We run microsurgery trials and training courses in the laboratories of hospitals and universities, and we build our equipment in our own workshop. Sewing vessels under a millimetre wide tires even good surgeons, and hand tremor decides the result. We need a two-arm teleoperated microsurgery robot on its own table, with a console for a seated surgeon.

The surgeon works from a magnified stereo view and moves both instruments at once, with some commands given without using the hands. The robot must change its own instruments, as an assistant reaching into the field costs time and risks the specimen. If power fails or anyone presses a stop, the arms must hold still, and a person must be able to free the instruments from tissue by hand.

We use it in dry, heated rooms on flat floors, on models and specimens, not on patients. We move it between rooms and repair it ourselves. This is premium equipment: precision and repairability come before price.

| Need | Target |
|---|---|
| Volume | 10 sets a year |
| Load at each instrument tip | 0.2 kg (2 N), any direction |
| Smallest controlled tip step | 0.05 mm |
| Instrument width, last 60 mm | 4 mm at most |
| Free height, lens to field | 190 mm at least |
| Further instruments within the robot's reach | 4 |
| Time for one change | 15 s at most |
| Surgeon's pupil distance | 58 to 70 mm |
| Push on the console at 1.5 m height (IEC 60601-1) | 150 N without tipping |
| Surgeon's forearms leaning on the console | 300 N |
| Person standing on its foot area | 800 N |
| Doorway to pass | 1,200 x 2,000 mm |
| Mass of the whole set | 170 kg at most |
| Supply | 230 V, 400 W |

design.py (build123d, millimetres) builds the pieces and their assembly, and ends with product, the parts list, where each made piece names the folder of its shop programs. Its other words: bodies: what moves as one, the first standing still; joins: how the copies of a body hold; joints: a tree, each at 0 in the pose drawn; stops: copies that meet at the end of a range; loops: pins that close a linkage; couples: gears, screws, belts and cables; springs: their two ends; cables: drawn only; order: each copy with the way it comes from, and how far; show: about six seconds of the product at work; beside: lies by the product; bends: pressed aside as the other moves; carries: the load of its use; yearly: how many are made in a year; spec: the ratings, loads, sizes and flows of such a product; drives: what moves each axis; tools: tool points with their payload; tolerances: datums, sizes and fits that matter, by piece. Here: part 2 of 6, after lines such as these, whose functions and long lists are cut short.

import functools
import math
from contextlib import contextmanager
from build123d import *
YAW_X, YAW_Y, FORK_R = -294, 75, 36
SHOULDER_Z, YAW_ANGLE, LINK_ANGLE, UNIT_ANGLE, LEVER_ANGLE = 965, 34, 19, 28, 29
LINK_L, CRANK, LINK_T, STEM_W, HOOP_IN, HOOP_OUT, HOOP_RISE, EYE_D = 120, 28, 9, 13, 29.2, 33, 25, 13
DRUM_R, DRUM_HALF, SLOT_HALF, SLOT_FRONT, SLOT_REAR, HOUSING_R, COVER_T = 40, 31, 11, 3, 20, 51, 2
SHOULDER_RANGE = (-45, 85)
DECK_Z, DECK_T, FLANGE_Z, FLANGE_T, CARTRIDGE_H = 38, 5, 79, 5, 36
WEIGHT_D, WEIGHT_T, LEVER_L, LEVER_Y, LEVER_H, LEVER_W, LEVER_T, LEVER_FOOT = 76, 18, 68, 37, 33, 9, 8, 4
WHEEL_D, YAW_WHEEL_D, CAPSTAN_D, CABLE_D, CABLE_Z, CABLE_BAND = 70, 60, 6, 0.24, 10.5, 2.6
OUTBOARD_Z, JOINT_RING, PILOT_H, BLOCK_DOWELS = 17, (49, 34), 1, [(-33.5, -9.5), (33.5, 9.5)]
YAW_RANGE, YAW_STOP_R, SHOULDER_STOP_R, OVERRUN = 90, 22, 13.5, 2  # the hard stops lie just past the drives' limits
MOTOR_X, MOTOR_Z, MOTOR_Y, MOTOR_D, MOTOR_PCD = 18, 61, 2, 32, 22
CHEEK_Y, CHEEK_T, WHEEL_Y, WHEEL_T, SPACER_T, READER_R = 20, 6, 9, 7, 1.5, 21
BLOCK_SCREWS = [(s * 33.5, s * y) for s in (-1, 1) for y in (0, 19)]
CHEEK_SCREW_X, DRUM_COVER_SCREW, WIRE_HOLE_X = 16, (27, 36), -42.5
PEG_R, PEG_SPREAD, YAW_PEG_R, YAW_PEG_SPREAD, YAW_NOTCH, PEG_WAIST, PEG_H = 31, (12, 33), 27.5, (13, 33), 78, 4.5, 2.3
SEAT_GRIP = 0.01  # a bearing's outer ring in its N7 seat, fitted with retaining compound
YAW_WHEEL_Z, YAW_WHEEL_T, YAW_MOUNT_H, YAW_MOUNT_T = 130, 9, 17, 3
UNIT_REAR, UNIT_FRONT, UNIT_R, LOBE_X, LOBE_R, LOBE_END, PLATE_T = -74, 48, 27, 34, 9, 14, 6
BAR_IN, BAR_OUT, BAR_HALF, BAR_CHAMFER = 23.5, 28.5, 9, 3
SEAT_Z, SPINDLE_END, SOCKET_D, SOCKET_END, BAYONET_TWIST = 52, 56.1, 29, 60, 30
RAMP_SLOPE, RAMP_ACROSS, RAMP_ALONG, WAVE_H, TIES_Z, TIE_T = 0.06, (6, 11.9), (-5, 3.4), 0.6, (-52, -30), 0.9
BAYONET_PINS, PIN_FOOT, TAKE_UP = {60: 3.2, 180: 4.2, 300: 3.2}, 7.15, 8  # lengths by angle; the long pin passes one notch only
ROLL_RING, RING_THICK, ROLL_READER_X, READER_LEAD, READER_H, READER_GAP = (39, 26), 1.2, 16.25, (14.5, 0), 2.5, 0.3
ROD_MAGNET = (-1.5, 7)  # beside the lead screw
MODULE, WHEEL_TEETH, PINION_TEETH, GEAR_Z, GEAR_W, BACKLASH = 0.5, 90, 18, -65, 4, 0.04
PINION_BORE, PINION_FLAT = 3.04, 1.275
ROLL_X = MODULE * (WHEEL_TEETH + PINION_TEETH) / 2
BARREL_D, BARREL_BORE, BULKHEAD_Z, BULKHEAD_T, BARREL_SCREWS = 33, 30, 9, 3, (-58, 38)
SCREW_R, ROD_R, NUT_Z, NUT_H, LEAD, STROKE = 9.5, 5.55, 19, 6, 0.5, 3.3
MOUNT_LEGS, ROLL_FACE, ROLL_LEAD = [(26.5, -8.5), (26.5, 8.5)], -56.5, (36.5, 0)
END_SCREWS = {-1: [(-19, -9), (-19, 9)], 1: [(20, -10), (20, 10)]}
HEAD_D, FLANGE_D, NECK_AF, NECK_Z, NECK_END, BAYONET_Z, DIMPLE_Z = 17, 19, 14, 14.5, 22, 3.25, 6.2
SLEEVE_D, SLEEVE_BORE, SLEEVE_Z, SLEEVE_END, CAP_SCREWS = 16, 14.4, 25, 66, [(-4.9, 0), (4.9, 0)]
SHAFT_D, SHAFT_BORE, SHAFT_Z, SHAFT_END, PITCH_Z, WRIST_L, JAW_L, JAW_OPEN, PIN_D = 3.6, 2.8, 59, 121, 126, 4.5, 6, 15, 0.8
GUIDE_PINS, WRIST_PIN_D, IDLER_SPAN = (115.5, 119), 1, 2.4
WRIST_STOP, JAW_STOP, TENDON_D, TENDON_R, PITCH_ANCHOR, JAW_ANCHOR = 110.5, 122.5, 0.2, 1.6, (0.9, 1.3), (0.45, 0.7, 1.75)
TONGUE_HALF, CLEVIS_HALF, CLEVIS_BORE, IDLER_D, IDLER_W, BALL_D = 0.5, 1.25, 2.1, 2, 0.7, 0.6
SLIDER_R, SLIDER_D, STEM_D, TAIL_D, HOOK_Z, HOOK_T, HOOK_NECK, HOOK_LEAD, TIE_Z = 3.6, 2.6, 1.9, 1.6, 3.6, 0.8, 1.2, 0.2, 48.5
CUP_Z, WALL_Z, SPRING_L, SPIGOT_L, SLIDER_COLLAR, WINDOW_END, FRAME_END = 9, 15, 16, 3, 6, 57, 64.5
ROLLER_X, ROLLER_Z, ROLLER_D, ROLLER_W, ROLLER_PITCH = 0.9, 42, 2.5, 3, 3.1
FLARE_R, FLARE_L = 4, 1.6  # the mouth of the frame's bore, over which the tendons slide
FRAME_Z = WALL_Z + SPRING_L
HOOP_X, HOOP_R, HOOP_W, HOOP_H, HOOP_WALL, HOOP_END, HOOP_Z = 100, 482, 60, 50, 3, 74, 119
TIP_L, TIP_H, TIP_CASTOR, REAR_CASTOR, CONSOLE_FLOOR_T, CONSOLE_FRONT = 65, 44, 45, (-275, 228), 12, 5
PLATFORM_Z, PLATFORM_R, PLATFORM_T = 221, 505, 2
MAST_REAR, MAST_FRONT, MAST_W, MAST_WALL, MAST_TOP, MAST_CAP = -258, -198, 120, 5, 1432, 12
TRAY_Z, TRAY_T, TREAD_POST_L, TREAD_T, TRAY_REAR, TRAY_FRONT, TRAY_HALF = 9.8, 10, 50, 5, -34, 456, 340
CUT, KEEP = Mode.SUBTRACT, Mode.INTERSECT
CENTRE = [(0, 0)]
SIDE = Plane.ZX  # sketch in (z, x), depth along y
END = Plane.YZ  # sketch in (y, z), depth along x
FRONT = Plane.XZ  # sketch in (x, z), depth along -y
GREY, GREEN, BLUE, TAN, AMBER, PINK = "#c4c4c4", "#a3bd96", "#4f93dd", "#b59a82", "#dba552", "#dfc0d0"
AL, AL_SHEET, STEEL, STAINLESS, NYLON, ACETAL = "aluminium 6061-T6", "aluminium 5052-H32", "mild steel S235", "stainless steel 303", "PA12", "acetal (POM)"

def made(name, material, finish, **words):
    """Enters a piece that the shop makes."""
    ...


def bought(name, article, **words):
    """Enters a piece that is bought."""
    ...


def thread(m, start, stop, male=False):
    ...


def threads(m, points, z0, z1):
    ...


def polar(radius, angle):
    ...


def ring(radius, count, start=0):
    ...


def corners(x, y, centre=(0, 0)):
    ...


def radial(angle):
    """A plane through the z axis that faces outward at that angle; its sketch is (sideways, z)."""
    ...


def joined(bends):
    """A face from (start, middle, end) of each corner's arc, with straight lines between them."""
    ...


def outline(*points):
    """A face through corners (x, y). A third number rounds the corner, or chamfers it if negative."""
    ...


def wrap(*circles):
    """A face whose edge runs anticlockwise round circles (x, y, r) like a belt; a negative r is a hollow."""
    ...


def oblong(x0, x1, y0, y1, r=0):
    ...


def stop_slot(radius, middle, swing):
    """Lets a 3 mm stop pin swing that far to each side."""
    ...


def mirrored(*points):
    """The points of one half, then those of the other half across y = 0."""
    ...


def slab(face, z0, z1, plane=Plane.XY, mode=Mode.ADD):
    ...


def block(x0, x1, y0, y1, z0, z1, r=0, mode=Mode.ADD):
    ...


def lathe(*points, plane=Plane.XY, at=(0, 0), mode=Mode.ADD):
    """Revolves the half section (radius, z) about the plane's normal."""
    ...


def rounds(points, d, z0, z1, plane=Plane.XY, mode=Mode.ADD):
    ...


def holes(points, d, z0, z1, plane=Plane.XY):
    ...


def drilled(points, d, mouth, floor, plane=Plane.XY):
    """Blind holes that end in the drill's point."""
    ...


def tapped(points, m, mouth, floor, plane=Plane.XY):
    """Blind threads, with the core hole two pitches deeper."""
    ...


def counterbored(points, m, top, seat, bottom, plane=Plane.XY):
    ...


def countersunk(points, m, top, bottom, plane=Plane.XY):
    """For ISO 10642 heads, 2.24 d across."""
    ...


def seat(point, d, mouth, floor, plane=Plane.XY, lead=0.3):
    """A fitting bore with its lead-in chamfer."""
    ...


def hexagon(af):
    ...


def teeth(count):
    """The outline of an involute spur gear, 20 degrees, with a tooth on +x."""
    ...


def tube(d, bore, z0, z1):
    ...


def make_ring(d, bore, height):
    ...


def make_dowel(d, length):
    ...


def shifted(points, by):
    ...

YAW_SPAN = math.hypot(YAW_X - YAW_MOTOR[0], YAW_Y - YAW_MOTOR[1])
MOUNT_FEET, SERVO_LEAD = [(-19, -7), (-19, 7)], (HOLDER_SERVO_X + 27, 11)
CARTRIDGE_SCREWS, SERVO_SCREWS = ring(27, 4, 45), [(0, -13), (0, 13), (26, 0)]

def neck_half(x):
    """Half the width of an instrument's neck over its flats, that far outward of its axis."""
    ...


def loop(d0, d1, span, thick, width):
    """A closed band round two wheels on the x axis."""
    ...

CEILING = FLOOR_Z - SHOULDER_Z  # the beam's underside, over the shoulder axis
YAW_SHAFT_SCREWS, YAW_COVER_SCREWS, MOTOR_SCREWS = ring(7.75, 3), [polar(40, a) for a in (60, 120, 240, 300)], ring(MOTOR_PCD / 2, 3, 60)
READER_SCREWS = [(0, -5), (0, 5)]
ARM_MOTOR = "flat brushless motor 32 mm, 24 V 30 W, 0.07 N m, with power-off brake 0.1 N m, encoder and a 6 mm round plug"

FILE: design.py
@made("Yaw cartridge", AL, GREY + " anodised")
def make_yaw_cartridge():
    """Hangs from z = 0; seats for two 6804 bearings."""
    low, r = -CARTRIDGE_H, (32 - SEAT_GRIP) / 2
    with BuildPart() as cartridge:
        lathe((r, low, -0.3), (FORK_R, low, -0.5), (FORK_R, 0), (19.96, 0), (19.96, 4, -0.5), (r, 4, -0.3), (r, -3), (14.5, -3), (14.5, low + 7), (r, low + 7))
        tapped(CARTRIDGE_SCREWS, 4, 0, -11)
        slab(stop_slot(YAW_STOP_R, 180, YAW_RANGE + OVERRUN), low, low + 4.5, mode=CUT)  # for the stop pin
    return cartridge.part


@made("Yaw shaft", AL, GREEN + " anodised")
def make_yaw_shaft():
    top, under, end = FLANGE_Z + FLANGE_T, CEILING - CARTRIDGE_H, YAW_WHEEL_Z + 4.8
    with BuildPart() as shaft:
        lathe((5.5, FLANGE_Z, -1), (43, FLANGE_Z), (43, top, -0.5), (11.5, top), (11.5, under), (10.005, under), (10.005, end, -0.8), (5.5, end))
        counterbored(BLOCK_SCREWS, 3, top, top - 3.2, FLANGE_Z)
        holes(YAW_COVER_SCREWS, 2.5, FLANGE_Z, top)
        holes(BLOCK_DOWELS, 3.02, FLANGE_Z, top)
        holes([polar(YAW_STOP_R, s * YAW_ANGLE) for s in (-1, 1)], 2.98, FLANGE_Z, top)  # a stop pin's place for either arm
        tapped(YAW_SHAFT_SCREWS, 2.5, end, end - 7)
    return shaft.part


@made("Yaw spacer", AL, "aluminium")
def make_yaw_spacer():
    """Between the inner rings, so that the wheel's screws don't load the balls. Its collar keeps it in line for the shaft."""
    length = CARTRIDGE_H - 10
    with BuildPart() as spacer:
        lathe((10.05, 0, -0.5), (11.5, 0), (11.5, 3), (14.1, 3), (14.1, length - 3), (11.5, length - 3), (11.5, length), (10.05, length, -0.5))
    return spacer.part


def pegs(radius, notch, spread):
    return [polar(radius, notch + s * angle) for angle in spread for s in (-1, 1)]


def pilot(face):
    """Part of a wheel's section: the step that centres the encoder's ring on that face."""
    r = JOINT_RING[1] / 2 - 0.02
    return (r, face), (r, face + PILOT_H, -0.2)


def cable_notch(radius, angle, top):
    """Where the cable's ends leave the rim for their pegs."""
    holes([polar(radius + 1, angle)], 5, top - 1.5, top)


@made("Yaw wheel", AL, "aluminium")
def make_yaw_wheel():
    """Its hub clamps the bearings' inner rings; the cable runs between the rims. It has notch and pegs for either arm."""
    r, t = YAW_WHEEL_D / 2, YAW_WHEEL_T
    with BuildPart() as wheel:
        lathe((10.02, -5, -0.3), (11.75, -5), (11.75, 0), (r + 0.5, 0), (r + 0.5, 2), (r, 2), (r, t - 1), (r + 0.5, t - 1), (r + 0.5, t), *pilot(t), (14, t + PILOT_H), (14, t), (5.5, t), (5.5, 5), (10.02, 5))
        holes(YAW_SHAFT_SCREWS, 2.9, 5, t)
        for notch in (-YAW_NOTCH, YAW_NOTCH):
            cable_notch(r, notch, t)
            holes(pegs(YAW_PEG_R, notch, YAW_PEG_SPREAD), 2.5, 0, t)
    return wheel.part


@made("Yaw motor mount", AL, "aluminium")
def make_yaw_motor_mount():
    """A bracket on z = 0 with the motor on its roof; its tongue holds the encoder's reader over the wheel."""
    reader, roof = YAW_SPAN - READER_R, YAW_MOUNT_H - YAW_MOUNT_T
    with BuildPart() as mount:
        slab(wrap((reader + 1, 5.5, 3), (0, 0, 16), (*MOUNT_FEET[1], 4.5), (*MOUNT_FEET[0], 4.5), (0, 0, 16), (reader + 1, -5.5, 3)), 0, YAW_MOUNT_H)
        block(-14.5, 60, -20, 20, 0, roof, mode=CUT)
        seat((0, 0), 11, YAW_MOUNT_H, roof)
        holes(MOTOR_SCREWS + MOUNT_FEET, 3.4, 0, YAW_MOUNT_H)
        holes(shifted(READER_SCREWS, (reader, 0)), 2.2, 0, YAW_MOUNT_H)
    return mount.part


@bought("Arm motor stator", ARM_MOTOR, material="steel", finish="steel", grams=62, threads=threads(3, MOTOR_SCREWS, 0, -5))
def make_arm_motor_stator():
    with BuildPart() as stator:
        lathe((2, 1), (5.49, 1), (5.49, 0), (MOTOR_D / 2, 0), (MOTOR_D / 2, -18), (2, -18), (2, -16), (11, -16), (11, -6), (2, -6))
        holes(MOTOR_SCREWS, 3, -5, 0)
    return stator.part


@bought("Arm motor rotor", ARM_MOTOR, material="steel", finish="nickel", grams=22)
def make_arm_motor_rotor():
    with BuildPart() as rotor:
        lathe((0, OUTBOARD_Z + 3.8), (2, OUTBOARD_Z + 3.8, -0.3), (2, -6.5), (10.6, -6.5), (10.6, -15.5), (2, -15.5), (2, -32), (0, -32))
        block(1.5, 3, -2, 2, 3.5, 7.5, mode=CUT)  # flat for the set screw
    return rotor.part


@bought("Arm motor brake", ARM_MOTOR, material="steel", finish="zinc steel", grams=38)
def make_arm_motor_brake():
    with BuildPart() as brake:
        tube(30, 4.2, -28, -18)
    return brake.part


@bought("Arm motor encoder", ARM_MOTOR, material="PBT-GF30", finish="black plastic", grams=6)
def make_arm_motor_encoder():
    with BuildPart() as encoder:
        rounds(CENTRE, 28, -34, -28)
        holes(CENTRE, 4.2, -32.5, -28)
    return encoder.part


@made("Capstan", STAINLESS, "stainless steel")
def make_capstan():
    r = CAPSTAN_D / 2
    with BuildPart() as capstan:
        lathe((2, 3.5), (4.5, 3.5), (4.5, 7.5), (r, 7.5), (r, 14.2), (r + 0.5, 14.2), (r + 0.5, 15), (2, 15))
        holes([(0, 5.5)], 2, 0, 5, END)
    return capstan.part


@made("Capstan bridge", AL, "aluminium")
def make_capstan_bridge():
    """Stands on two of the motor's screws, clear of the cables, and holds a 684 bearing for the end of its shaft."""
    legs, top = MOTOR_SCREWS[1:], OUTBOARD_Z + 5
    with BuildPart() as bridge:
        slab(wrap((0, 0, 7), (*legs[0], 3.2), (*legs[1], 3.2)), OUTBOARD_Z, top)
        rounds(legs, 6.4, 5, OUTBOARD_Z)
        holes(legs, 3.4, 5, top)
        holes(CENTRE, 7, OUTBOARD_Z, top)
        seat((0, 0), 9 - SEAT_GRIP, OUTBOARD_Z, OUTBOARD_Z + 4)
    return bridge.part


@made("Tension peg", STAINLESS, "stainless steel")
def make_tension_peg():
    """Takes an end of a drive cable: a spanner winds it to 16 N, and the screw through the peg clamps it there."""
    with BuildPart() as peg:
        rounds(CENTRE, PEG_WAIST, 0, 1.5)
        slab(hexagon(6), 1.5, PEG_H)
        holes(CENTRE, 2.7, 0, PEG_H)
        holes([(2.7, 0)], 0.5, 1.5, PEG_H)
    return peg.part


# Each axis has two cables side by side, either of which holds it alone. Each goes five times round the capstan and ends on two
# pegs of its own, and carries 22 N at the rated torque and 30 N at the peak. The turns of both are drawn as one closed band
@bought("Yaw cable", "pair of tungsten cables 7 x 19, 0.24 mm, each breaks at 115 N", material="tungsten", finish="steel", grams=1, flexible=True)
def make_yaw_cable():
    return loop(CAPSTAN_D, YAW_WHEEL_D, YAW_SPAN, CABLE_D, CABLE_BAND)


@bought("Shoulder cable", "pair of tungsten cables 7 x 19, 0.24 mm, each breaks at 115 N, long", material="tungsten", finish="steel", grams=1.2, flexible=True)
def make_shoulder_cable():
    return loop(CAPSTAN_D, WHEEL_D, math.hypot(MOTOR_X, MOTOR_Z), CABLE_D, CABLE_BAND)


@bought("Encoder ring", "absolute magnetic encoder ring 49 x 34, 19 bit", material="stainless steel 430", finish="blackened steel", grams=8)
def make_encoder_ring():
    return make_ring(*JOINT_RING, RING_THICK)


@bought("Encoder reader", "absolute encoder read head, 19 bit, BiSS-C on RS-422, 5 V, with a nano plug", material="FR4", finish="green", grams=2, threads=threads(2, READER_SCREWS, 0, -READER_H))
def make_encoder_reader():
    with BuildPart() as reader:
        block(-3.5, 3.5, -8, 8, -READER_H, 0, 1.6)
        holes(READER_SCREWS, 2, -READER_H, 0)
    return reader.part


# ---------------------------------------------------------------- shoulder

DECK_TOP, CHEEK_OUT, WHEEL_OUT = DECK_Z + DECK_T, CHEEK_Y + CHEEK_T, WHEEL_Y + WHEEL_T
MID_SWING = LINK_ANGLE + sum(SHOULDER_RANGE) / 2  # of the rear link behind plumb, in the middle of its range
LEVER_SCREWS, WEIGHT_SCREWS, FLAT_ANGLE = [polar(8, a) for a in (90, 180, 270)], (40, 54), 180 + LEVER_ANGLE - LINK_ANGLE


def wheel_notch(side, heading):
    """In the middle of the shoulder's range it lies opposite the motor; `heading` is that of the wheel's x below level."""
    return round(math.degrees(math.atan2(MOTOR_X, MOTOR_Z)) + side * (90 - sum(SHOULDER_RANGE) / 2 - heading))


def motor_plane(side):
    """The face of the motor whose shaft points to that side."""
    return Plane(origin=(side * MOTOR_X, side * MOTOR_Y, MOTOR_Z), x_dir=(side, 0, 0), z_dir=(0, side, 0))


@made("Motor block", AL, "aluminium")
def make_motor_block():
    with BuildPart() as part:
        slab(outline((-37.5, -23), (-29.5, -23), (-29.5, -7), (37.5, -7), (37.5, 23), (29.5, 23), (29.5, 7), (-37.5, 7)), DECK_TOP, FLANGE_Z)
        for side in (-1, 1):
            holes(CENTRE, MOTOR_D + 0.4, 0, -30, motor_plane(side))
            seat((0, 0), 11, 0, 5, motor_plane(side))
            holes(MOTOR_SCREWS, 3.4, 0, 5, motor_plane(side))
        holes([(0, FLANGE_Z - 1)], 10, -10, 10, FRONT)  # cable way
        tapped(BLOCK_SCREWS, 3, FLANGE_Z, FLANGE_Z - 6)
        tapped(BLOCK_SCREWS, 3, DECK_TOP, DECK_TOP + 6)
        drilled(BLOCK_DOWELS, 2.98, FLANGE_Z, FLANGE_Z - 6)
        drilled(BLOCK_DOWELS, 2.98, DECK_TOP, DECK_TOP + 6)
    return part.part


@made("Deck", AL, "aluminium")
def make_deck():
    plane = MOTOR_Y + CABLE_Z
    with BuildPart() as deck:
        rounds(CENTRE, 2 * HOUSING_R, 0, DECK_T)
        for s in (-1, 1):
            block(-15 * s, 29 * s, s * plane - 2.6, s * plane + 2.6, 0, DECK_T, 2.5, CUT)  # for the drive cables
        holes(BLOCK_SCREWS, 3.4, 0, DECK_T)
        holes(BLOCK_DOWELS, 3.02, 0, DECK_T)
        countersunk(corners(CHEEK_SCREW_X, CHEEK_Y + CHEEK_T / 2), 3, DECK_T, 0)
        holes(corners(*DRUM_COVER_SCREW), 2.5, 0, DECK_T)
        holes([(WIRE_HOLE_X, 0)], 8, 0, DECK_T)
    return deck.part


@made("Cheek", AL, "aluminium")
def make_cheek():
    """+x is up; seat for a 688 bearing."""
    with BuildPart() as cheek:
        slab(wrap((0, 0, 13), (DECK_Z - 2, -20, 2), (DECK_Z - 2, 20, 2)), 0, CHEEK_T)
        holes(CENTRE, 14, 0, CHEEK_T)
        seat((0, 0), 16 - SEAT_GRIP, CHEEK_T, 1)
        counterbored(shifted(READER_SCREWS, (READER_R, 0)), 2, CHEEK_T, CHEEK_T - 2.3, 0)
        holes([polar(SHOULDER_STOP_R, s * MID_SWING) for s in (-1, 1)], 2.98, 0, CHEEK_T)  # a stop pin's place for either arm
        tapped([(y, CHEEK_T / 2) for y in (-CHEEK_SCREW_X, CHEEK_SCREW_X)], 3, DECK_Z, DECK_Z - 7, END)
    return cheek.part


@made("Shoulder shaft", STAINLESS, "stainless steel")
def make_shoulder_shaft():
    end = 0.2 - CHEEK_OUT
    with BuildPart() as shaft:
        lathe((0, end), (4, end, -0.3), (4, CHEEK_OUT), (5.25, CHEEK_OUT), (5.25, LEVER_Y - 4), (11, LEVER_Y - 4), (11, LEVER_Y, -0.3), (0, LEVER_Y))
        block(3.5, 5, -4, 4, -3, 3, mode=CUT)  # flat for the rear link's set screw
        tapped(CENTRE, 5, end, end + 10)
        holes(LEVER_SCREWS, 2, LEVER_Y - 4, LEVER_Y)
    return shaft.part


def wheel_rim():
    r = WHEEL_D / 2
    return (r + 0.5, WHEEL_Y), (r + 0.5, WHEEL_Y + 1), (r, WHEEL_Y + 1), (r, WHEEL_OUT - 1), (r + 0.5, WHEEL_OUT - 1), (r + 0.5, WHEEL_OUT), *pilot(WHEEL_OUT)


def wheel_holes(pin, heading):
    """With notch and pegs for either arm."""
    holes([(CRANK, 0)], pin, WHEEL_Y, WHEEL_OUT)
    for side in (-1, 1):
        cable_notch(WHEEL_D / 2, wheel_notch(side, heading), WHEEL_OUT)
        holes(pegs(PEG_R, wheel_notch(side, heading), PEG_SPREAD), 2.5, WHEEL_Y, WHEEL_OUT)


@made("Shoulder wheel", AL, "aluminium")
def make_shoulder_wheel():
    with BuildPart() as wheel:
        lathe((4.01, STEM_W / 2, -0.3), (8, STEM_W / 2), (8, WHEEL_Y), *wheel_rim(), (5.25, WHEEL_OUT + PILOT_H), (5.25, CHEEK_Y + 1), (4.01, CHEEK_Y + 1))
        swing = (SHOULDER_RANGE[1] - SHOULDER_RANGE[0]) / 2 + OVERRUN
        slab(stop_slot(SHOULDER_STOP_R, 180, swing), WHEEL_OUT - 2.5, WHEEL_OUT + PILOT_H, mode=CUT)  # for the stop pin
        wheel_holes(3.02, 90 + LINK_ANGLE)
    return wheel.part


@made("Elbow wheel", AL, "aluminium")
def make_elbow_wheel():
    """Seats for two 688 bearings."""
    inner, outer, r = STEM_W / 2 + SPACER_T, CHEEK_Y + 1 - SPACER_T, (16 - SEAT_GRIP) / 2
    with BuildPart() as wheel:
        lathe((r, inner, -0.3), (11, inner), (11, WHEEL_Y), *wheel_rim(), (11, WHEEL_OUT + PILOT_H), (11, outer), (r, outer, -0.3), (r, outer - 5), (7, outer - 5), (7, inner + 5), (r, inner + 5))
        wheel_holes(4, UNIT_ANGLE)
    return wheel.part


@made("Bearing spacer", STAINLESS, "stainless steel")
def make_bearing_spacer():
    return make_ring(10.5, 8.1, SPACER_T)


@made("Crank pin", STAINLESS, "stainless steel")
def make_crank_pin():
    with BuildPart() as pin:
        lathe((0, -4.4), (2, -4.4, -0.2), (2, 4.5), (2.8, 4.5), (2.8, WHEEL_Y), (2.015, WHEEL_Y), (2.015, WHEEL_OUT - 0.5, -0.3), (0, WHEEL_OUT - 0.5))
        tapped(CENTRE, 2.5, -4.4, 1.6)
    return pin.part


def eye_outline(x, d, tail):
    """An eye that blends into the link's thickness."""
    with BuildSketch() as eye:
        with Locations((x, 0)):
            Circle(d / 2)
        add(oblong(*sorted((x, x + tail)), -LINK_T / 2, LINK_T / 2))
        fillet([v for v in eye.vertices() if abs(abs(v.Y) - LINK_T / 2) < 0.01 and abs(v.X - x) < d / 2], 4.5)
    return eye.sketch.face()


def link_body(top_eye):
    """A stem from the upper eye along +x, and a hoop that straddles the drive unit with a flanged 684 bearing in each eye."""
    centre = LINK_L - HOOP_RISE
    with BuildSketch() as hoop:
        with Locations((centre, 0)):
            Circle(HOOP_OUT)
        add(oblong(centre, LINK_L, -HOOP_OUT, HOOP_OUT))
        add(oblong(0, centre, -STEM_W / 2, STEM_W / 2))
        fillet([v for v in hoop.vertices() if abs(abs(v.Y) - STEM_W / 2) < 0.01 and v.X > 1], 6)
        with Locations((centre, 0)):
            Circle(HOOP_IN, mode=CUT)
        add(oblong(centre, LINK_L, -HOOP_IN, HOOP_IN), mode=CUT)
        add(oblong(LINK_L, 2 * LINK_L, -HOOP_OUT, HOOP_OUT), mode=CUT)
    slab(hoop.sketch.face(), -LINK_T / 2, LINK_T / 2, FRONT)
    slab(eye_outline(0, top_eye, 14), -STEM_W / 2, STEM_W / 2)
    for s in (-1, 1):
        slab(eye_outline(LINK_L, EYE_D, -14), s * HOOP_IN, s * HOOP_OUT)
        holes([(LINK_L, 0)], 10.5, s * HOOP_OUT, s * (HOOP_OUT - 1))
        seat((LINK_L, 0), 9 - SEAT_GRIP, s * (HOOP_OUT - 1), s * HOOP_IN, lead=0.2)
    slab(oblong(CRANK + 6, centre - HOOP_OUT - 2, -4.5, 4.5, 2.5), -LINK_T / 2, 2, FRONT, CUT)  # wire channel


@made("Rear link", "aluminium 7075-T6", GREEN + " anodised")
def make_rear_link():
    with BuildPart() as link:
        link_body(16)
        seat((0, 0), 8.02, STEM_W / 2, -STEM_W / 2)
        holes(CENTRE, 3, 0, 9, radial(FLAT_ANGLE))
        holes([(CRANK, 0)], 2.98, -STEM_W / 2, STEM_W / 2)
    return link.part


@made("Front link", "aluminium 7075-T6", GREEN + " anodised")
def make_front_link():
    with BuildPart() as link:
        link_body(EYE_D)
        holes(CENTRE, 7.6, -STEM_W / 2, 0)
        seat((0, 0), 9 - SEAT_GRIP, STEM_W / 2, -4.5)  # two 684 bearings with a shim between them
    return link.part


@bought("Pivot screw", "low-head shoulder screw 4 x 4, M3, with locking patch", material="stainless steel 303", finish="stainless steel", grams=0.8, threads=[thread(3, (0, 0, -4), (0, 0, -8.5), True)])
def make_pivot_screw(shoulder=4, length=8.5):
    with BuildPart() as screw:
        lathe((0, -length), (1.5, -length, -0.3), (1.5, -shoulder), (2, -shoulder), (2, 0), (2.75, 0), (2.75, 0.9, -0.3), (0, 0.9))
        slab(hexagon(2), -1, 1, mode=CUT)
    return screw.part


@made("Weight lever", AL, GREEN + " anodised")
def make_weight_lever():
    half = LEVER_W / 2
    with BuildPart() as lever:
        slab(wrap((0, 0, 11), (11.5, -half, 0), (11.5, half, 0)), 0, LEVER_FOOT)
        block(1, 11.5, -half, half, 0, LEVER_H)
        block(1, WEIGHT_SCREWS[1] + 6, -half, half, LEVER_H - LEVER_T, LEVER_H)
        holes([(17.5, s * (half + 4.5)) for s in (-1, 1)], 11.5, LEVER_H - LEVER_T, LEVER_H)
        holes(LEVER_SCREWS, 2.2, 0, LEVER_FOOT)
        counterbored([(x, 0) for x in WEIGHT_SCREWS], 3, LEVER_H - LEVER_T, LEVER_H - LEVER_T + 3.2, LEVER_H)
    return lever.part


@made("Counterweight", STAINLESS, GREEN + " paint")
def make_counterweight():
    """The lever lies in a slot whose floor is z = 0."""
    r, half = WEIGHT_D / 2, WEIGHT_T / 2
    with BuildPart() as weight:
        lathe((0, -half), (r, -half, -1), (r, half, -1.5), (0, half))
        block(-r - 10, WEIGHT_SCREWS[1] + 11 - LEVER_L, -LEVER_W / 2 - 0.1, LEVER_W / 2 + 0.1, -half, 0, 3.5, CUT)
        tapped([(x - LEVER_L, 0) for x in WEIGHT_SCREWS], 3, 0, 6)
    return weight.part


def drum(inset):
    """Half of the drum, flaring into the round housing above it."""
    r, half, wide = DRUM_R - inset, DRUM_HALF - inset, HOUSING_R + 6 - inset
    with BuildPart() as body:
        slab(outline((-r, -r, r), (r, -r, r), (r, 20 + inset / 3, 30), (wide, DECK_Z + inset / 2), (wide, DECK_Z + 5), (-wide, DECK_Z + 5), (-wide, DECK_Z + inset / 2), (-r, 20 + inset / 3, 30)), 0, -wide, FRONT)
        slab(outline((0, -r - 1), (half, -r - 1), (half, 18 + inset / 2, 22 + inset), (wide, DECK_Z - 1 + inset / 2), (wide, DECK_Z + 6), (0, DECK_Z + 6)), -wide - 1, wide + 1, END, KEEP)
        rounds(CENTRE, 2 * (HOUSING_R - inset), -r - 2, DECK_Z, mode=KEEP)
    return body.part


def drum_cover():
    """The half on +y."""
    x, y = DRUM_COVER_SCREW
    with BuildPart() as cover:
        add(drum(0))
        lathe((0, DRUM_HALF - 1), (21, DRUM_HALF - 1), (21, DRUM_HALF), (17.5, DRUM_HALF + 1, 4), (15, LEVER_Y - 1, 1.5), (0, LEVER_Y - 1), plane=SIDE)
        add(drum(COVER_T), mode=CUT)
        for s in (-1, 1):
            slab(wrap((s * x, y, 3), (s * (x + 2), y + 2.7, 3)), DECK_Z - 7, DECK_Z)
        holes([(-x, y), (x, y)], 1.8, DECK_Z - 6, DECK_Z)
        block(0, HOUSING_R, 0, SLOT_HALF, -DRUM_R - 1, SLOT_FRONT, mode=CUT)
        block(-HOUSING_R, 0, 0, SLOT_HALF, -DRUM_R - 1, SLOT_REAR, mode=CUT)
        holes(CENTRE, 23, 0, LEVER_Y, SIDE)
        slab(oblong(21.5, DRUM_R + 1, -0.3, 0.3).rotate(Axis.Z, 225), DRUM_HALF - 0.5, DRUM_HALF + 1, SIDE, CUT)  # seam
    return cover.part


@made("Left drum cover", NYLON, GREEN + " plastic")
def make_left_drum_cover():
    return drum_cover()


@made("Right drum cover", NYLON, GREEN + " plastic")
def make_right_drum_cover():
    return mirror(drum_cover(), Plane.XZ)


@made("Yaw cover", NYLON, GREEN + " plastic")
def make_yaw_cover():
    under, r = FLANGE_Z + FLANGE_T, HOUSING_R
    with BuildPart() as cover:
        lathe((r - COVER_T, DECK_TOP + 0.2), (r, DECK_TOP + 0.2), (r, under + COVER_T, 4), (FORK_R + 0.8, under + COVER_T), (FORK_R + 0.8, under), (r - COVER_T, under, 2))
        holes(YAW_COVER_SCREWS, 2.9, under, under + COVER_T)
        for k in (-1, 0, 1):
            slab(oblong(6 * k - 1.8, 6 * k + 1.8, 58, 78, 1.5), -r - 1, 6 - r, END, CUT)  # vents
    return cover.part


# ---------------------------------------------------------------- drive unit: z along the instrument, the lobe toward +x

REAR_PLATE_Z, FRONT_PLATE_Z = UNIT_REAR + COVER_T, UNIT_FRONT - PLATE_T
READER_FLOOR = GEAR_Z - READER_GAP - READER_H - REAR_PLATE_Z
BAR_REAR_SCREWS, BAR_FRONT_SCREWS, SOCKET_SCREWS = (-3, 3), corners(4.4, 25.9), ring(11.2, 3, 100)
ROLL_SCREWS, SLIDE_SCREWS, THIRDS = [(-5, 0), (5, 0)], [(0, -3.6), (0, 3.6)], (0, 120, 240)
ROLL_MOTOR = "coreless DC motor 16 mm, 24 V 10 W, 0.011 N m, with encoder, index and power-off brake 0.01 N m, 2 W"
SLIDE_MOTOR = "coreless gear motor 10 mm, 24 V 1.5 W, gearbox 16:1, with encoder, lead screw M3 and nut, 40 N"


def lobed(inset):
    return wrap(*mirrored((LOBE_X, 0, LOBE_R - inset), (39, 42, -30 - inset), (0, 0, UNIT_R - inset)))


def bar_section(side):
    return outline(*((x, side * y, c) for x, y, c in ((-BAR_HALF, BAR_IN, 0), (BAR_HALF, BAR_IN, 0), (BAR_HALF, BAR_OUT, -BAR_CHAMFER), (-BAR_HALF, BAR_OUT, -BAR_CHAMFER))))


@made("Rear plate", AL, GREEN + " anodised")
def make_rear_plate():
    """Seat for a 6801 bearing and the wave washer behind it, and a pocket for the roll's read head."""
    with BuildPart() as plate:
        slab(lobed(COVER_T + 0.2), 0, PLATE_T)
        block(-50, 50, -BAR_IN, BAR_IN, 0, PLATE_T, mode=KEEP)
        holes(CENTRE, 18, 0, PLATE_T)
        seat((0, 0), 21, PLATE_T, 1)
        holes(END_SCREWS[-1] + END_SCREWS[1], 2, 0, PLATE_T)
        countersunk(MOUNT_LEGS, 2, 0, PLATE_T)
        holes([ROLL_LEAD], 4.5, 0, PLATE_T)  # for the roll motor's lead
        block(ROLL_READER_X - 3.7, ROLL_READER_X + 3.7, -8.3, 8.3, READER_FLOOR, PLATE_T, 1.6, CUT)
        countersunk(shifted(READER_SCREWS, (ROLL_READER_X, 0)), 2, 0, READER_FLOOR)
        holes([READER_LEAD], 3.5, 0, READER_FLOOR)
        for s in (-1, 1):
            tapped([(PLATE_T / 2, x) for x in BAR_REAR_SCREWS], 2, s * BAR_IN, s * (BAR_IN - 6), SIDE)
    return plate.part


@made("Front plate", AL, GREEN + " anodised")
def make_front_plate():
    """Seat for a 6706 bearing."""
    r = UNIT_R - COVER_T - 0.2
    with BuildPart() as plate:
        rounds(CENTRE, 2 * r, 0, PLATE_T)
        block(-BAR_HALF, BAR_HALF, -BAR_IN, BAR_IN, 0, PLATE_T)
        for s in (-1, 1):
            slab(bar_section(s), 0, PLATE_T)
            tapped([(0, PLATE_T / 2)], 2, s * r, s * (r - 4), END)
        holes(CENTRE, 35, 0, PLATE_T)
        seat((0, 0), 37, 0, 4)
        counterbored(BAR_FRONT_SCREWS, 1.6, PLATE_T, PLATE_T - 1.8, 0)
    return plate.part


@made("Side bar", AL, GREEN + " anodised")
def make_side_bar():
    pivots = [(0, 0), (CRANK, 0)]
    with BuildPart() as bar:
        slab(bar_section(1), REAR_PLATE_Z, FRONT_PLATE_Z)
        rounds(pivots, 5.5, BAR_OUT, HOOP_OUT - 4, SIDE)
        holes(pivots, 3, BAR_IN, HOOP_OUT, SIDE)
        countersunk([(REAR_PLATE_Z + PLATE_T / 2, x) for x in BAR_REAR_SCREWS], 2, BAR_OUT, BAR_IN, SIDE)
        holes([(z, x) for z in TIES_Z for x in (-2, 2)], 1.5, BAR_IN, BAR_OUT, SIDE)  # for the wire ties
        tapped([p for p in BAR_FRONT_SCREWS if p[1] > 0], 1.6, FRONT_PLATE_Z, FRONT_PLATE_Z - 4.5)
    return bar.part


def unit_body(inset):
    """Round, with the lobe that ends in a scoop."""
    with BuildPart() as body:
        slab(lobed(inset), UNIT_REAR + inset, UNIT_FRONT)
        end = LOBE_END - inset
        slab(outline((UNIT_REAR - 1, -50), (end + 22, -50), (end + 22, 20 - inset), (end + 3, 28 - inset, 10 + inset), (end, 50), (UNIT_REAR - 1, 50)), -40, 40, SIDE, KEEP)
        rounds(CENTRE, 2 * (UNIT_R - inset), UNIT_REAR + inset, UNIT_FRONT)
    return body.part


def unit_cover(side):
    """The half on that side of the bars, with its flange on the rear plate."""
    with BuildPart() as cover:
        add(unit_body(0))
        add(unit_body(COVER_T), mode=CUT)
        block(side * (BAR_HALF + 0.2), side * 50, -40, 40, UNIT_REAR, UNIT_FRONT, mode=KEEP)
        holes([(-2, 0)], 35, UNIT_REAR, REAR_PLATE_Z)
        holes([ROLL_LEAD], 3, UNIT_REAR, REAR_PLATE_Z)
        countersunk(END_SCREWS[side], 2, UNIT_REAR, REAR_PLATE_Z)
        countersunk([(0, UNIT_FRONT - PLATE_T / 2)], 2, side * UNIT_R, side * (UNIT_R - 3), END)
    return cover.part


@made("Upper unit cover", NYLON, GREEN + " plastic")
def make_upper_unit_cover():
    return unit_cover(-1)


@made("Lobed unit cover", NYLON, GREEN + " plastic")
def make_lobed_unit_cover():
    return unit_cover(1)


@made("Roll barrel", AL, "aluminium")
def make_roll_barrel():
    """Carries the three wrist motors on its bulkhead."""
    r, bore, start, top = BARREL_D / 2, BARREL_BORE / 2 + 0.015, GEAR_Z + GEAR_W, BULKHEAD_Z + BULKHEAD_T
    with BuildPart() as barrel:
        lathe((bore, start, -0.3), (r, start), (r, FRONT_PLATE_Z, -0.4), (bore, FRONT_PLATE_Z, -0.3), (bore, top), (3, top), (3, BULKHEAD_Z), (bore, BULKHEAD_Z))
        for angle in THIRDS:
            plane = Plane(origin=(*polar(SCREW_R, angle), 0), x_dir=(*polar(1, angle), 0), z_dir=(0, 0, 1))
            holes(CENTRE, 4, BULKHEAD_Z, top, plane)
            holes(SLIDE_SCREWS, 1.8, BULKHEAD_Z, top, plane)
            holes([(0, z) for z in BARREL_SCREWS], 2.2, 10, r + 1, radial(angle + 60))
    return barrel.part


@made("Roll wheel", "aluminium 7075-T6", "aluminium")
def make_roll_wheel():
    face, journal, pilot = GEAR_Z + GEAR_W, REAR_PLATE_Z + PLATE_T + WAVE_H, BARREL_BORE / 2
    with BuildPart() as wheel:
        slab(teeth(WHEEL_TEETH), GEAR_Z, face)
        lathe((0, journal - 5), (6.005, journal - 5, -0.3), (6.005, journal), (7.25, journal), (7.25, GEAR_Z), (pilot, GEAR_Z), (pilot, face + 6, -0.3), (0, face + 6))
        holes(CENTRE, 8, journal - 5, face)
        holes(CENTRE, 22, face, face + 6)
        lathe((ROLL_RING[1] / 2 - 0.02, GEAR_Z), (ROLL_RING[0] / 2 + 0.2, GEAR_Z), (ROLL_RING[0] / 2 + 0.2, GEAR_Z + RING_THICK), (ROLL_RING[1] / 2 - 0.02, GEAR_Z + RING_THICK), mode=CUT)  # centres the encoder's ring
        for angle in THIRDS:
            holes([(0, BARREL_SCREWS[0])], 2, 9, pilot + 1, radial(angle + 60))
    return wheel.part


@bought("Roll encoder ring", "absolute magnetic encoder ring 39 x 26, 18 bit", material="stainless steel 430", finish="blackened steel", grams=6)
def make_roll_encoder_ring():
    return make_ring(*ROLL_RING, RING_THICK)


@bought("Wave washer", "wave spring washer for bearing 6801, 20.8 x 18 x 0.25, 25 N at 0.6", material="spring steel", finish="blackened steel", grams=0.2, flexible=True)
def make_wave_washer():
    return make_ring(20.8, 18, WAVE_H)


def pinion_bore():
    """For the motor's 3 mm shaft with its flat."""
    with BuildSketch() as bore:
        Circle(PINION_BORE / 2)
        add(oblong(PINION_FLAT, PINION_BORE, -2, 2), mode=CUT)
    return bore.sketch.face()


@made("Roll pinion", "stainless steel 420", "stainless steel")
def make_roll_pinion():
    with BuildPart() as pinion:
        slab(teeth(PINION_TEETH), 0, GEAR_W)
        slab(pinion_bore(), 0, GEAR_W, mode=CUT)
    return pinion.part


@made("Roll motor mount", AL, "aluminium")
def make_roll_motor_mount():
    foot, under = REAR_PLATE_Z + PLATE_T, ROLL_FACE - 2.5
    legs = shifted(MOUNT_LEGS, (-ROLL_X, 0))
    with BuildPart() as mount:
        slab(wrap((1, 0, 6.5), (*legs[1], 2.4), (-1, 0, 6.5), (*legs[0], 2.4)), under, ROLL_FACE)
        rounds(legs, 4.8, foot, under)
        holes(CENTRE, 6, under, ROLL_FACE)
        holes(ROLL_SCREWS, 1.8, under, ROLL_FACE)
        holes(legs, 2, foot, ROLL_FACE)
    return mount.part

@bought("Roll motor stator", ROLL_MOTOR, material="steel", finish="nickel", grams=54, threads=threads(1.6, ROLL_SCREWS, 0, -3))
def make_roll_motor_stator():
    """The last 12 mm are the brake."""
    with BuildPart() as stator:
        lathe((1.5, 1), (2.99, 1), (2.99, 0), (8, 0), (8, -60), (0, -60), (0, -36), (6.5, -36), (6.5, -4), (1.5, -4))
        holes(ROLL_SCREWS, 1.6, -3, 0)
    return stator.part


@bought("Roll motor rotor", ROLL_MOTOR, material="steel", finish="copper", grams=6)
def make_roll_motor_rotor():
    with BuildPart() as rotor:
        lathe((0, 8.5), (1.5, 8.5), (1.5, -4.5), (6.2, -4.5), (6.2, -35.5), (0, -35.5))
        slab(oblong(1.25, 2, -2, 2).rotate(Axis.Z, -180 / PINION_TEETH), 4.5, 8.5, mode=CUT)
    return rotor.part


@bought("Wrist motor case", SLIDE_MOTOR, material="steel", finish="nickel", grams=15, threads=threads(1.6, SLIDE_SCREWS, 0, -3))
def make_wrist_motor_case():
    with BuildPart() as motor:
        lathe((1.5, 1), (1.99, 1), (1.99, 0), (5, 0), (5, -44), (0, -44), (0, -6), (1.5, -6))
        holes(SLIDE_SCREWS, 1.6, -3, 0)
    return motor.part


@bought("Wrist motor screw", SLIDE_MOTOR, material="stainless steel 303", finish="stainless steel", grams=1.5)
def make_wrist_motor_screw():
    with BuildPart() as screw:
        lathe((0, -6), (1.5, -6), (1.5, 21, -0.3), (0, 21))
    return screw.part


@bought("Wrist motor nut", SLIDE_MOTOR, material="phosphor bronze", finish="brass", grams=0.4)
def make_wrist_motor_nut():
    return make_ring(4.2, 3.02, NUT_H)


@made("Rod carrier", AL, "aluminium")
def make_rod_carrier():
    rod = ROD_R - SCREW_R
    with BuildPart() as carrier:
        slab(wrap((0, 0, 3.4), (*ROD_MAGNET, 2.4), (rod, 0, 2.2)), 0, NUT_H)
        holes(CENTRE, 4.25, 0, NUT_H)
        holes([(rod, 0)], 2, 0, NUT_H)
        holes([ROD_MAGNET], 3.1, 0, 3)
    return carrier.part


@bought("Rod magnet", "neodymium disc magnet 3 x 3, N42", material="neodymium", finish="nickel", grams=0.16)
def make_rod_magnet():
    with BuildPart() as magnet:
        rounds(CENTRE, 3, 0, 3)
    return magnet.part


@bought("Rod sensor", "linear Hall sensor, TO-92S, 5 V, +-80 mT", material="PBT-GF30", finish="black plastic", grams=0.1)
def make_rod_sensor():
    """The field of the magnet over it tells where the rod stands, without a move."""
    with BuildPart() as sensor:
        block(-2, 2, -1.5, 1.5, 0, 1.5)
    return sensor.part


@made("Push rod", "stainless steel 420", "stainless steel")
def make_push_rod():
    """Its groove takes the hook of the instrument's slider as the bayonet is twisted shut; their chamfers catch 0.4 each way."""
    r, neck, low, high = SLIDER_D / 2, HOOK_NECK / 2, SEAT_Z + HOOK_Z - 0.015, SEAT_Z + HOOK_Z + HOOK_T + 0.015
    with BuildPart() as rod:
        lathe((0, NUT_Z), (0.98, NUT_Z, -0.2), (0.98, NUT_Z + NUT_H), (r, NUT_Z + NUT_H), (r, low, -HOOK_LEAD), (neck, low), (neck, high), (r, high, -HOOK_LEAD), (r, high + HOOK_T, -HOOK_LEAD), (0, high + HOOK_T))
    return rod.part


@made("Roll spindle", "aluminium 7075-T6", "aluminium")
def make_roll_spindle():
    start, r, bore = 34, BARREL_BORE / 2 + 0.005, HEAD_D / 2 + 0.02
    with BuildPart() as spindle:
        lathe((0, start), (r, start, -0.3), (r, UNIT_FRONT - 1, -0.3), (13.3, UNIT_FRONT - 1), (13.3, SPINDLE_END, -0.3), (bore, SPINDLE_END), (bore, SEAT_Z), (0, SEAT_Z))
        holes(ring(ROD_R, 3), SLIDER_D + 0.05, start, SEAT_Z)
        for angle in THIRDS:
            sweep_from, sweep_to = angle + 60 - BAYONET_TWIST - 12, angle + 60 + TAKE_UP + 7
            slab(outline(polar(7, sweep_from), (*polar(11.9, sweep_from), 1), (*polar(13, (sweep_from + sweep_to) / 2), 11), (*polar(11.9, sweep_to), 1), polar(7, sweep_to)), SEAT_Z + BAYONET_Z - 1.05, SPINDLE_END, mode=CUT)
            tapped([(0, BARREL_SCREWS[1])], 2, r, r - 4.5, radial(angle + 60))
        tapped(SOCKET_SCREWS, 1.6, SPINDLE_END, SPINDLE_END - 4)
    return spindle.part


def ramp_plane(angle):
    """Lies on the top of the locked bayonet pin that points that way."""
    return Plane(origin=(0, 0, SEAT_Z + BAYONET_Z + 1), x_dir=(*polar(1, angle), 0), z_dir=(*polar(RAMP_SLOPE, angle + 90), 1))


@made("Socket", "stainless steel 420", "stainless steel")
def make_socket():
    """The bayonet's cap: the pins pass its notches, and its self-locking ramps wedge the head on its seat, taking up 0.07 either way.
    With the power off, two fingers turn it back by 25 degrees: the rods let go of the sliders, whose springs open the jaws."""
    r, bore, skirt = SOCKET_D / 2, HEAD_D / 2 + 0.1, 13.35
    with BuildPart() as socket:
        lathe((skirt, UNIT_FRONT - 0.8), (r, UNIT_FRONT - 0.8), (r, SOCKET_END, -0.5), (bore, SOCKET_END, -0.5), (bore, SPINDLE_END), (skirt, SPINDLE_END))
        for angle, length in BAYONET_PINS.items():
            slab(oblong(RAMP_ACROSS[0], PIN_FOOT + length + 0.4, -1.6, 1.6, 1.1).rotate(Axis.Z, angle - BAYONET_TWIST), SPINDLE_END, SOCKET_END, mode=CUT)
            slab(oblong(*RAMP_ACROSS, *RAMP_ALONG, 1.1), 0, -1, ramp_plane(angle), CUT)
        counterbored(SOCKET_SCREWS, 1.6, SOCKET_END, SOCKET_END - 1.8, SPINDLE_END)
        holes([(0, SEAT_Z + DIMPLE_Z)], 2, 0, r + 1, END)
    return socket.part


@bought("Latch plunger", "ball plunger M2 x 5, stainless, 1 to 2 N", material="stainless steel 303", finish="stainless steel", grams=0.1, threads=[thread(2, (0, 0, 0.1), (0, 0, 5.1), True)])
def make_latch_plunger():
    with BuildPart() as plunger:
        lathe((0, -0.31), (0.5, -0.31, 0.4), (0.5, 0.1), (1, 0.1), (1, 5.1), (0, 5.1))
        slab(hexagon(0.9), 4.1, 5.1, mode=CUT)
    return plunger.part


@bought("Loom coupling", "nano circular plug and socket, 28 ways, latching, 6 x 30", material="brass", finish="black plastic", grams=3)
def make_loom_coupling():
    """The drive unit comes off here; its plug passes every bush on the loom's way."""
    start, stop = TIES_Z[0] - 4, TIES_Z[1] + 4
    with BuildPart() as coupling:
        lathe((0, start), (3, start, -0.8), (3, stop, -0.8), (0, stop))
    return coupling.part


@bought("Wire tie", "nylon lacing cord 0.9, knotted", material="PA6", finish="white plastic", grams=0.03, flexible=True)
def make_wire_tie():
    """Through two holes of the side bar, and round the loom's coupling."""
    half, middle = TIE_T / 2, BAR_OUT + 3
    with BuildPart() as cord:
        for out, mode in ((TIE_T, Mode.ADD), (0, CUT)):
            block(half - 2 - out, 2 - half + out, BAR_IN - out, middle, -half, half, mode=mode)
            rounds([(0, middle)], 6 + 2 * out, -half, half, mode=mode)
    return cord.part


# ---------------------------------------------------------------- instrument

@made("Instrument head", "titanium grade 2", BLUE + " anodised")
def make_instrument_head():
    r, flange, neck, end = HEAD_D / 2, FLANGE_D / 2, SLEEVE_D / 2, FRAME_Z + SPIGOT_L
    with BuildPart() as head:
        lathe((7.1, 0), (r, 0, -0.6), (r, 8.4), (r - 0.3, 8.4), (r - 0.3, 8.9), (r, 8.9), (r, NECK_Z - 2.5), (flange, NECK_Z - 2.5), (flange, NECK_Z), (neck, NECK_Z), (neck, NECK_END), (flange, NECK_END), (flange, SLEEVE_Z),
              (SLEEVE_BORE / 2 - 0.02, SLEEVE_Z), (SLEEVE_BORE / 2 - 0.02, end, -0.2), (6, end), (6, WALL_Z), (0, WALL_Z), (0, CUP_Z), (7.1, CUP_Z))
        for s in (-1, 1):
            slab(outline((-10, s * neck_half(-10)), (10, s * neck_half(10)), (10, s * 10), (-10, s * 10)), NECK_Z, NECK_END, mode=CUT)
        holes(ring(SLIDER_R, 3), SLIDER_D + 0.05, CUP_Z, WALL_Z)
        for angle in BAYONET_PINS:
            holes([(0, BAYONET_Z)], 2, 6, 10, radial(angle))
        drilled([(0, 10.4)], 1.8, r, r - 1, END)
        slab(oblong(-1.9, 1.9, DIMPLE_Z - 0.8, DIMPLE_Z + 0.8, 0.6), r - 0.6, 10, END, CUT)  # the latch's ball falls in here, wherever the ramps wedge
    return head.part


@made("Bayonet pin", STAINLESS, "stainless steel")
def make_bayonet_pin():
    return make_dowel(2.02, BAYONET_PINS[60])  # pressed in with retaining compound


@made("Key pin", STAINLESS, "stainless steel")
def make_key_pin():
    return make_dowel(2.02, BAYONET_PINS[180])  # the long one of the bayonet's three


@made("Slider", "stainless steel 420", "stainless steel")
def make_slider():
    """The step in its stem places the collar."""
    r, neck, stem, tail, hook, end = SLIDER_D / 2, HOOK_NECK / 2, STEM_D / 2, TAIL_D / 2, HOOK_Z + HOOK_T, TIE_Z + 1.5
    with BuildPart() as slider:
        lathe((0, HOOK_Z), (r, HOOK_Z, -HOOK_LEAD), (r, hook, -HOOK_LEAD), (neck, hook), (neck, hook + 1.4), (r, hook + 1.4, -HOOK_LEAD), (r, WALL_Z), (stem, WALL_Z), (stem, FRAME_Z), (tail, FRAME_Z), (tail, end, -0.2), (0, end))
        holes([(0, TIE_Z)], 0.5, -2, 2, END)  # the tendon's two ends are drawn through here to 10 N, and crimped in a sleeve
    return slider.part


@bought("Tendon sleeve", "crimp sleeve 1 x 0.45 x 1.6, for two 0.2 mm cables", material="stainless steel 304", finish="stainless steel", grams=0.01)
def make_tendon_sleeve():
    return make_ring(1, 0.45, 1.6)


@bought("Tendon ball", "swage ball 0.6, for 0.2 mm cable", material="stainless steel 304", finish="stainless steel", grams=0.001)
def make_tendon_ball():
    """Swaged on the middle of a tendon, in its pocket."""
    with BuildPart() as ball:
        Sphere(BALL_D / 2)
        holes(CENTRE, TENDON_D, -1, 1)
    return ball.part


@made("Slider spring", "stainless steel 304", "stainless steel")
def make_slider_spring():
    """Preloaded to 7.5 N between head and frame, and between the slider's shoulder and its collar: it centres the hook."""
    return make_ring(3.1, 2.1, SPRING_L)


@made("Slider collar", STAINLESS, "stainless steel")
def make_slider_collar():
    return make_ring(SLIDER_D, TAIL_D + 0.05, SLIDER_COLLAR)


def flare(back, off=0):
    """(radius, z) on the flared mouth of the frame's bore, that far before its throat and `off` its face."""
    return SHAFT_BORE / 2 + FLARE_R - math.sqrt((FLARE_R + off) ** 2 - back**2), WINDOW_END + FLARE_L - back


@made("Inner frame", "titanium grade 2", "titanium")
def make_inner_frame():
    """Joins head and shaft, and so takes the tendons' pull; they are tied through its window, and slide over its polished flare."""
    r, shoulder, window = SLEEVE_BORE / 2 - 0.1, FRAME_Z + SPIGOT_L, FRAME_Z + SLIDER_COLLAR
    half = ROLLER_PITCH + ROLLER_W / 2 + 0.1
    with BuildPart() as frame:
        lathe((0, FRAME_Z), (5.975, FRAME_Z, -0.3), (5.975, shoulder), (r, shoulder), (r, FRAME_END), (0, FRAME_END))
        slab(oblong(-half, half, window, WINDOW_END, 1.6), -r - 1, r + 1, END, CUT)
        holes(CENTRE, SHAFT_D + 0.05, SHAFT_Z, FRAME_END)
        holes(CENTRE, SHAFT_BORE, WINDOW_END, SHAFT_Z)
        with BuildSketch(FRONT):
            with BuildLine():
                ThreePointArc(flare(FLARE_L), flare(FLARE_L / 2), flare(0))
                Polyline(flare(0), (0, WINDOW_END + FLARE_L), (0, WINDOW_END), flare(FLARE_L))
            make_face()
        revolve(axis=Axis.Z, mode=CUT)
        holes(ring(SLIDER_R, 3), SLIDER_D + 0.1, FRAME_Z, window + 1.6)
        holes([(ROLLER_Z, ROLLER_X)], 1.5, -8, 8, SIDE)
        tapped(CAP_SCREWS, 1.6, FRAME_END, FRAME_END - 3.2)
    return frame.part


@made("Tendon pulley", STAINLESS, "stainless steel")
def make_tendon_pulley():
    r, half = ROLLER_D / 2, ROLLER_W / 2
    with BuildPart() as pulley:
        lathe((0.775, -half), (r + 0.25, -half), (r + 0.25, -half / 2), (r, -half / 2), (r, half / 2), (r + 0.25, half / 2), (r + 0.25, half), (0.775, half))
    return pulley.part


@made("Instrument sleeve", "titanium grade 2", BLUE + " anodised")
def make_instrument_sleeve():
    return make_ring(SLEEVE_D, SLEEVE_BORE, SLEEVE_END - SLEEVE_Z)


@made("Nose cap", ACETAL, "#eeeae0 plastic")
def make_nose_cap():
    """With its two screws out, it slides down the shaft with the sleeve, and the tendons lie open."""
    bore, spigot = SHAFT_D / 2 + 0.05, SLEEVE_BORE / 2 - 0.05
    with BuildPart() as cap:
        lathe((bore, FRAME_END), (spigot, FRAME_END, -0.3), (spigot, SLEEVE_END), (SLEEVE_D / 2, SLEEVE_END), (SLEEVE_D / 2, SLEEVE_END + 1), (3, SLEEVE_END + 2.5), (bore, SLEEVE_END + 2.5))
        counterbored(CAP_SCREWS, 1.6, SLEEVE_END + 3, SLEEVE_END, FRAME_END)
    return cap.part


@made("Instrument shaft", "stainless steel 304", "stainless steel")
def make_instrument_shaft():
    with BuildPart() as shaft:
        tube(SHAFT_D, SHAFT_BORE, SHAFT_Z, SHAFT_END)
        holes([(z, 0) for z in GUIDE_PINS], PIN_D, -2, 2, SIDE)
    return shaft.part


@made("Clevis", "stainless steel 304", "stainless steel")
def make_clevis():
    """The pitch pin lies on the y axis, and the pin of the rear idlers behind it. The bore's mouth is polished for the tendons."""
    r, shoulder, ear, bore, root = SHAFT_D / 2, SHAFT_END - PITCH_Z, 1.5, CLEVIS_BORE / 2, -IDLER_SPAN - 1.8
    with BuildPart() as clevis:
        lathe((bore, shoulder - 4), (SHAFT_BORE / 2 - 0.02, shoulder - 4), (SHAFT_BORE / 2 - 0.02, shoulder), (r, shoulder), (r, ear), (bore, ear))
        slab(oblong(-CLEVIS_HALF, CLEVIS_HALF, root, 3, 0.55), -r, r, END, CUT)
        slab(outline((-20, -r - 1), (0, -r - 1), (0, -ear), (ear, -ear, ear - 0.01), (ear, ear, ear - 0.01), (0, ear), (0, r + 1), (-20, r + 1)), -r, r, SIDE, KEEP)
        holes([(0, 0), (-IDLER_SPAN, 0)], WRIST_PIN_D, -r, r, SIDE)
        holes([(GUIDE_PINS[1] - PITCH_Z, 0)], PIN_D, -r, r, SIDE)
    return clevis.part


@made("Wrist pin", "stainless steel 316", "stainless steel")
def make_wrist_pin():
    return make_dowel(WRIST_PIN_D, SHAFT_D)


@made("Wrist idler", STAINLESS, "stainless steel")
def make_wrist_idler():
    """Its groove takes a strand of each jaw's tendon."""
    r, half, bore = IDLER_D / 2, IDLER_W / 2, WRIST_PIN_D / 2 + 0.025
    with BuildPart() as idler:
        lathe((bore, -half), (r + 0.15, -half), (r + 0.15, -0.22), (r, -0.22), (r, 0.22), (r + 0.15, 0.22), (r + 0.15, half), (bore, half))
    return idler.part


@made("Wrist link", "stainless steel 304", "stainless steel")
def make_wrist_link():
    """A tongue on the pitch pin, which is its own pulley, flaring into a fork for the jaws' pin."""
    half, ear, back = TENDON_R - TENDON_D / 2, 1.5, 1.8
    with BuildPart() as link:
        slab(wrap((0, 0, half), (WRIST_L + ear, -half, 0), (WRIST_L + ear, half, 0)), -ear, ear, SIDE)
        slab(oblong(back + 0.65, WRIST_L + 3, -0.85, 0.85, 0.55), -ear, ear, SIDE, CUT)
        slab(wrap((-TONGUE_HALF, -2, 0), (TONGUE_HALF, -2, 0), (TONGUE_HALF + 2, back, -2), (0, WRIST_L, ear), (-TONGUE_HALF - 2, back, -2)), -2, 2, END, KEEP)
        rounds(CENTRE, 3.9, -2, WRIST_L + 2, mode=KEEP)  # the fork's corners are turned down
        holes(CENTRE, WRIST_PIN_D + 0.05, -2, 2, SIDE)
        holes([(0, WRIST_L)], PIN_D, -2, 2, END)
        holes([(0, PITCH_ANCHOR[1])], 0.4, -2, 2, END)  # the pitch tendon's way
        holes([PITCH_ANCHOR[::-1]], BALL_D + 0.05, -2, 2, SIDE)  # the pocket of its ball
    return link.part


@made("Jaw", "stainless steel 420", "#50545a metal")
def make_jaw():
    """The hub is its own pulley, on x > 0; the tying platform lies on y = 0, with a relief gap behind it."""
    hub, thick, blade = 1.5, 0.8, 0.35
    with BuildPart() as jaw:
        slab(outline((0.25, 0), (1.3, 0), (1.15, 1.7), (0.2, JAW_L), (0.005, JAW_L), (0.005, JAW_L - 1.8), (0.25, JAW_L - 3)), -blade, thick, END)
        block(-1, 0.02, -2, 2, -2, hub + 0.2, mode=CUT)
        block(blade, 1, -2, 2, hub + 1.1, JAW_L, mode=CUT)
        rounds(CENTRE, 2 * hub, 0.02, thick, END)
        holes(CENTRE, PIN_D + 0.05, -1, 1, END)
        holes([(JAW_ANCHOR[2], JAW_ANCHOR[0])], 0.4, -2, 2, SIDE)  # its tendon's way
        holes([JAW_ANCHOR[1:]], BALL_D + 0.05, JAW_ANCHOR[0] - BALL_D / 2, 1, END)  # the pocket of the tendon's ball
    return jaw.part


# ---------------------------------------------------------------- console: base

CONSOLE_FLOOR_TOP, HOOP_TOP, PLATFORM_UNDER = HOOP_Z + CONSOLE_FLOOR_T, HOOP_Z + HOOP_H, PLATFORM_Z - PLATFORM_T
MAST_X, MAST_D = (MAST_REAR + MAST_FRONT) / 2, MAST_FRONT - MAST_REAR
APRON_POSTS, HOOP_POSTS = [(-38, -300), (-38, 300)], [polar(HOOP_R, s * angle) for angle in (124, 156) for s in (-1, 1)]
PLINTH_POSTS, REAR_PLINTH_POSTS, HUMP_SCREWS = [(-145, -135), (-145, 135)], [(-290, -130), (-290, 130)], [(-345, -90), (-345, 90)]
WALL_SCREWS, CORNER_SCREWS = [(-14, -110), (-14, 110)], [(-14, s * (TRAY_HALF - 14)) for s in (-1, 1)]
APRON_X, LATCH_Z, BAND_Z, BAND_HALF, SKIRT_SLITS = CONSOLE_FRONT - PLATFORM_T, HOOP_Z + 6, (144, 164), 430, {121: 26, 140: 14}
FAN_AT, VENT_AT, FAN_SCREWS = (-95, -335), (-95, 335), corners(25, 25)
CONSOLE_SUPPLY_AT, COMPUTER_AT, INPUT_BOARD_AT = (-130, -190), (-95, 0), (-110, 235)
COMPUTER_SCREWS, PEDAL_CABLE, SOCKET_CABLE = corners(60, 70), (-50, -120), (-360, 0)


def segment(centre, radius, x):
    """What lies behind x of a circle about (centre, 0)."""
    y = math.sqrt(radius**2 - (x - centre) ** 2)
    return joined([(Vector(x, y), Vector(centre - radius, 0), Vector(x, -y))])


def sector(centre, inner, outer, start, stop):
    at = lambda r, angle: Vector(centre, 0) + Vector(*polar(r, angle))
    return joined([tuple(at(r, a) for a in angles) for r, angles in ((outer, (start, (start + stop) / 2, stop)), (inner, (stop, (start + stop) / 2, start)))])


@made("Base hoop", STEEL, GREY + " paint")
def make_base_hoop():
    start = radial(HOOP_END - 90).location * Pos(HOOP_R, HOOP_H / 2)
    with BuildSketch() as section:
        RectangleRounded(HOOP_W, HOOP_H, 2 * HOOP_WALL)
        RectangleRounded(HOOP_W - 2 * HOOP_WALL, HOOP_H - 2 * HOOP_WALL, HOOP_WALL, mode=CUT)
    with BuildPart() as hoop:
        revolve(section.sketch.moved(start), Axis.Z, 360 - 2 * HOOP_END)
        holes(HOOP_POSTS, 4, HOOP_H - HOOP_WALL, HOOP_H)
    return hoop.part


@made("Hoop tip", STEEL, GREY + " paint")
def make_hoop_tip():
    half = HOOP_W / 2
    with BuildPart() as tip:
        slab(outline((0, -half), (TIP_L + half, -half, half), (TIP_L + half, half, half), (0, half)), 0, HOOP_H)
        block(8, 2 * TIP_L, -half, half, TIP_H, HOOP_H, mode=CUT)
        tapped([(TIP_CASTOR, 0)], 12, 0, 20)
        drilled([(TIP_CASTOR, 0)], 8, TIP_H, TIP_H - 3)
    return tip.part
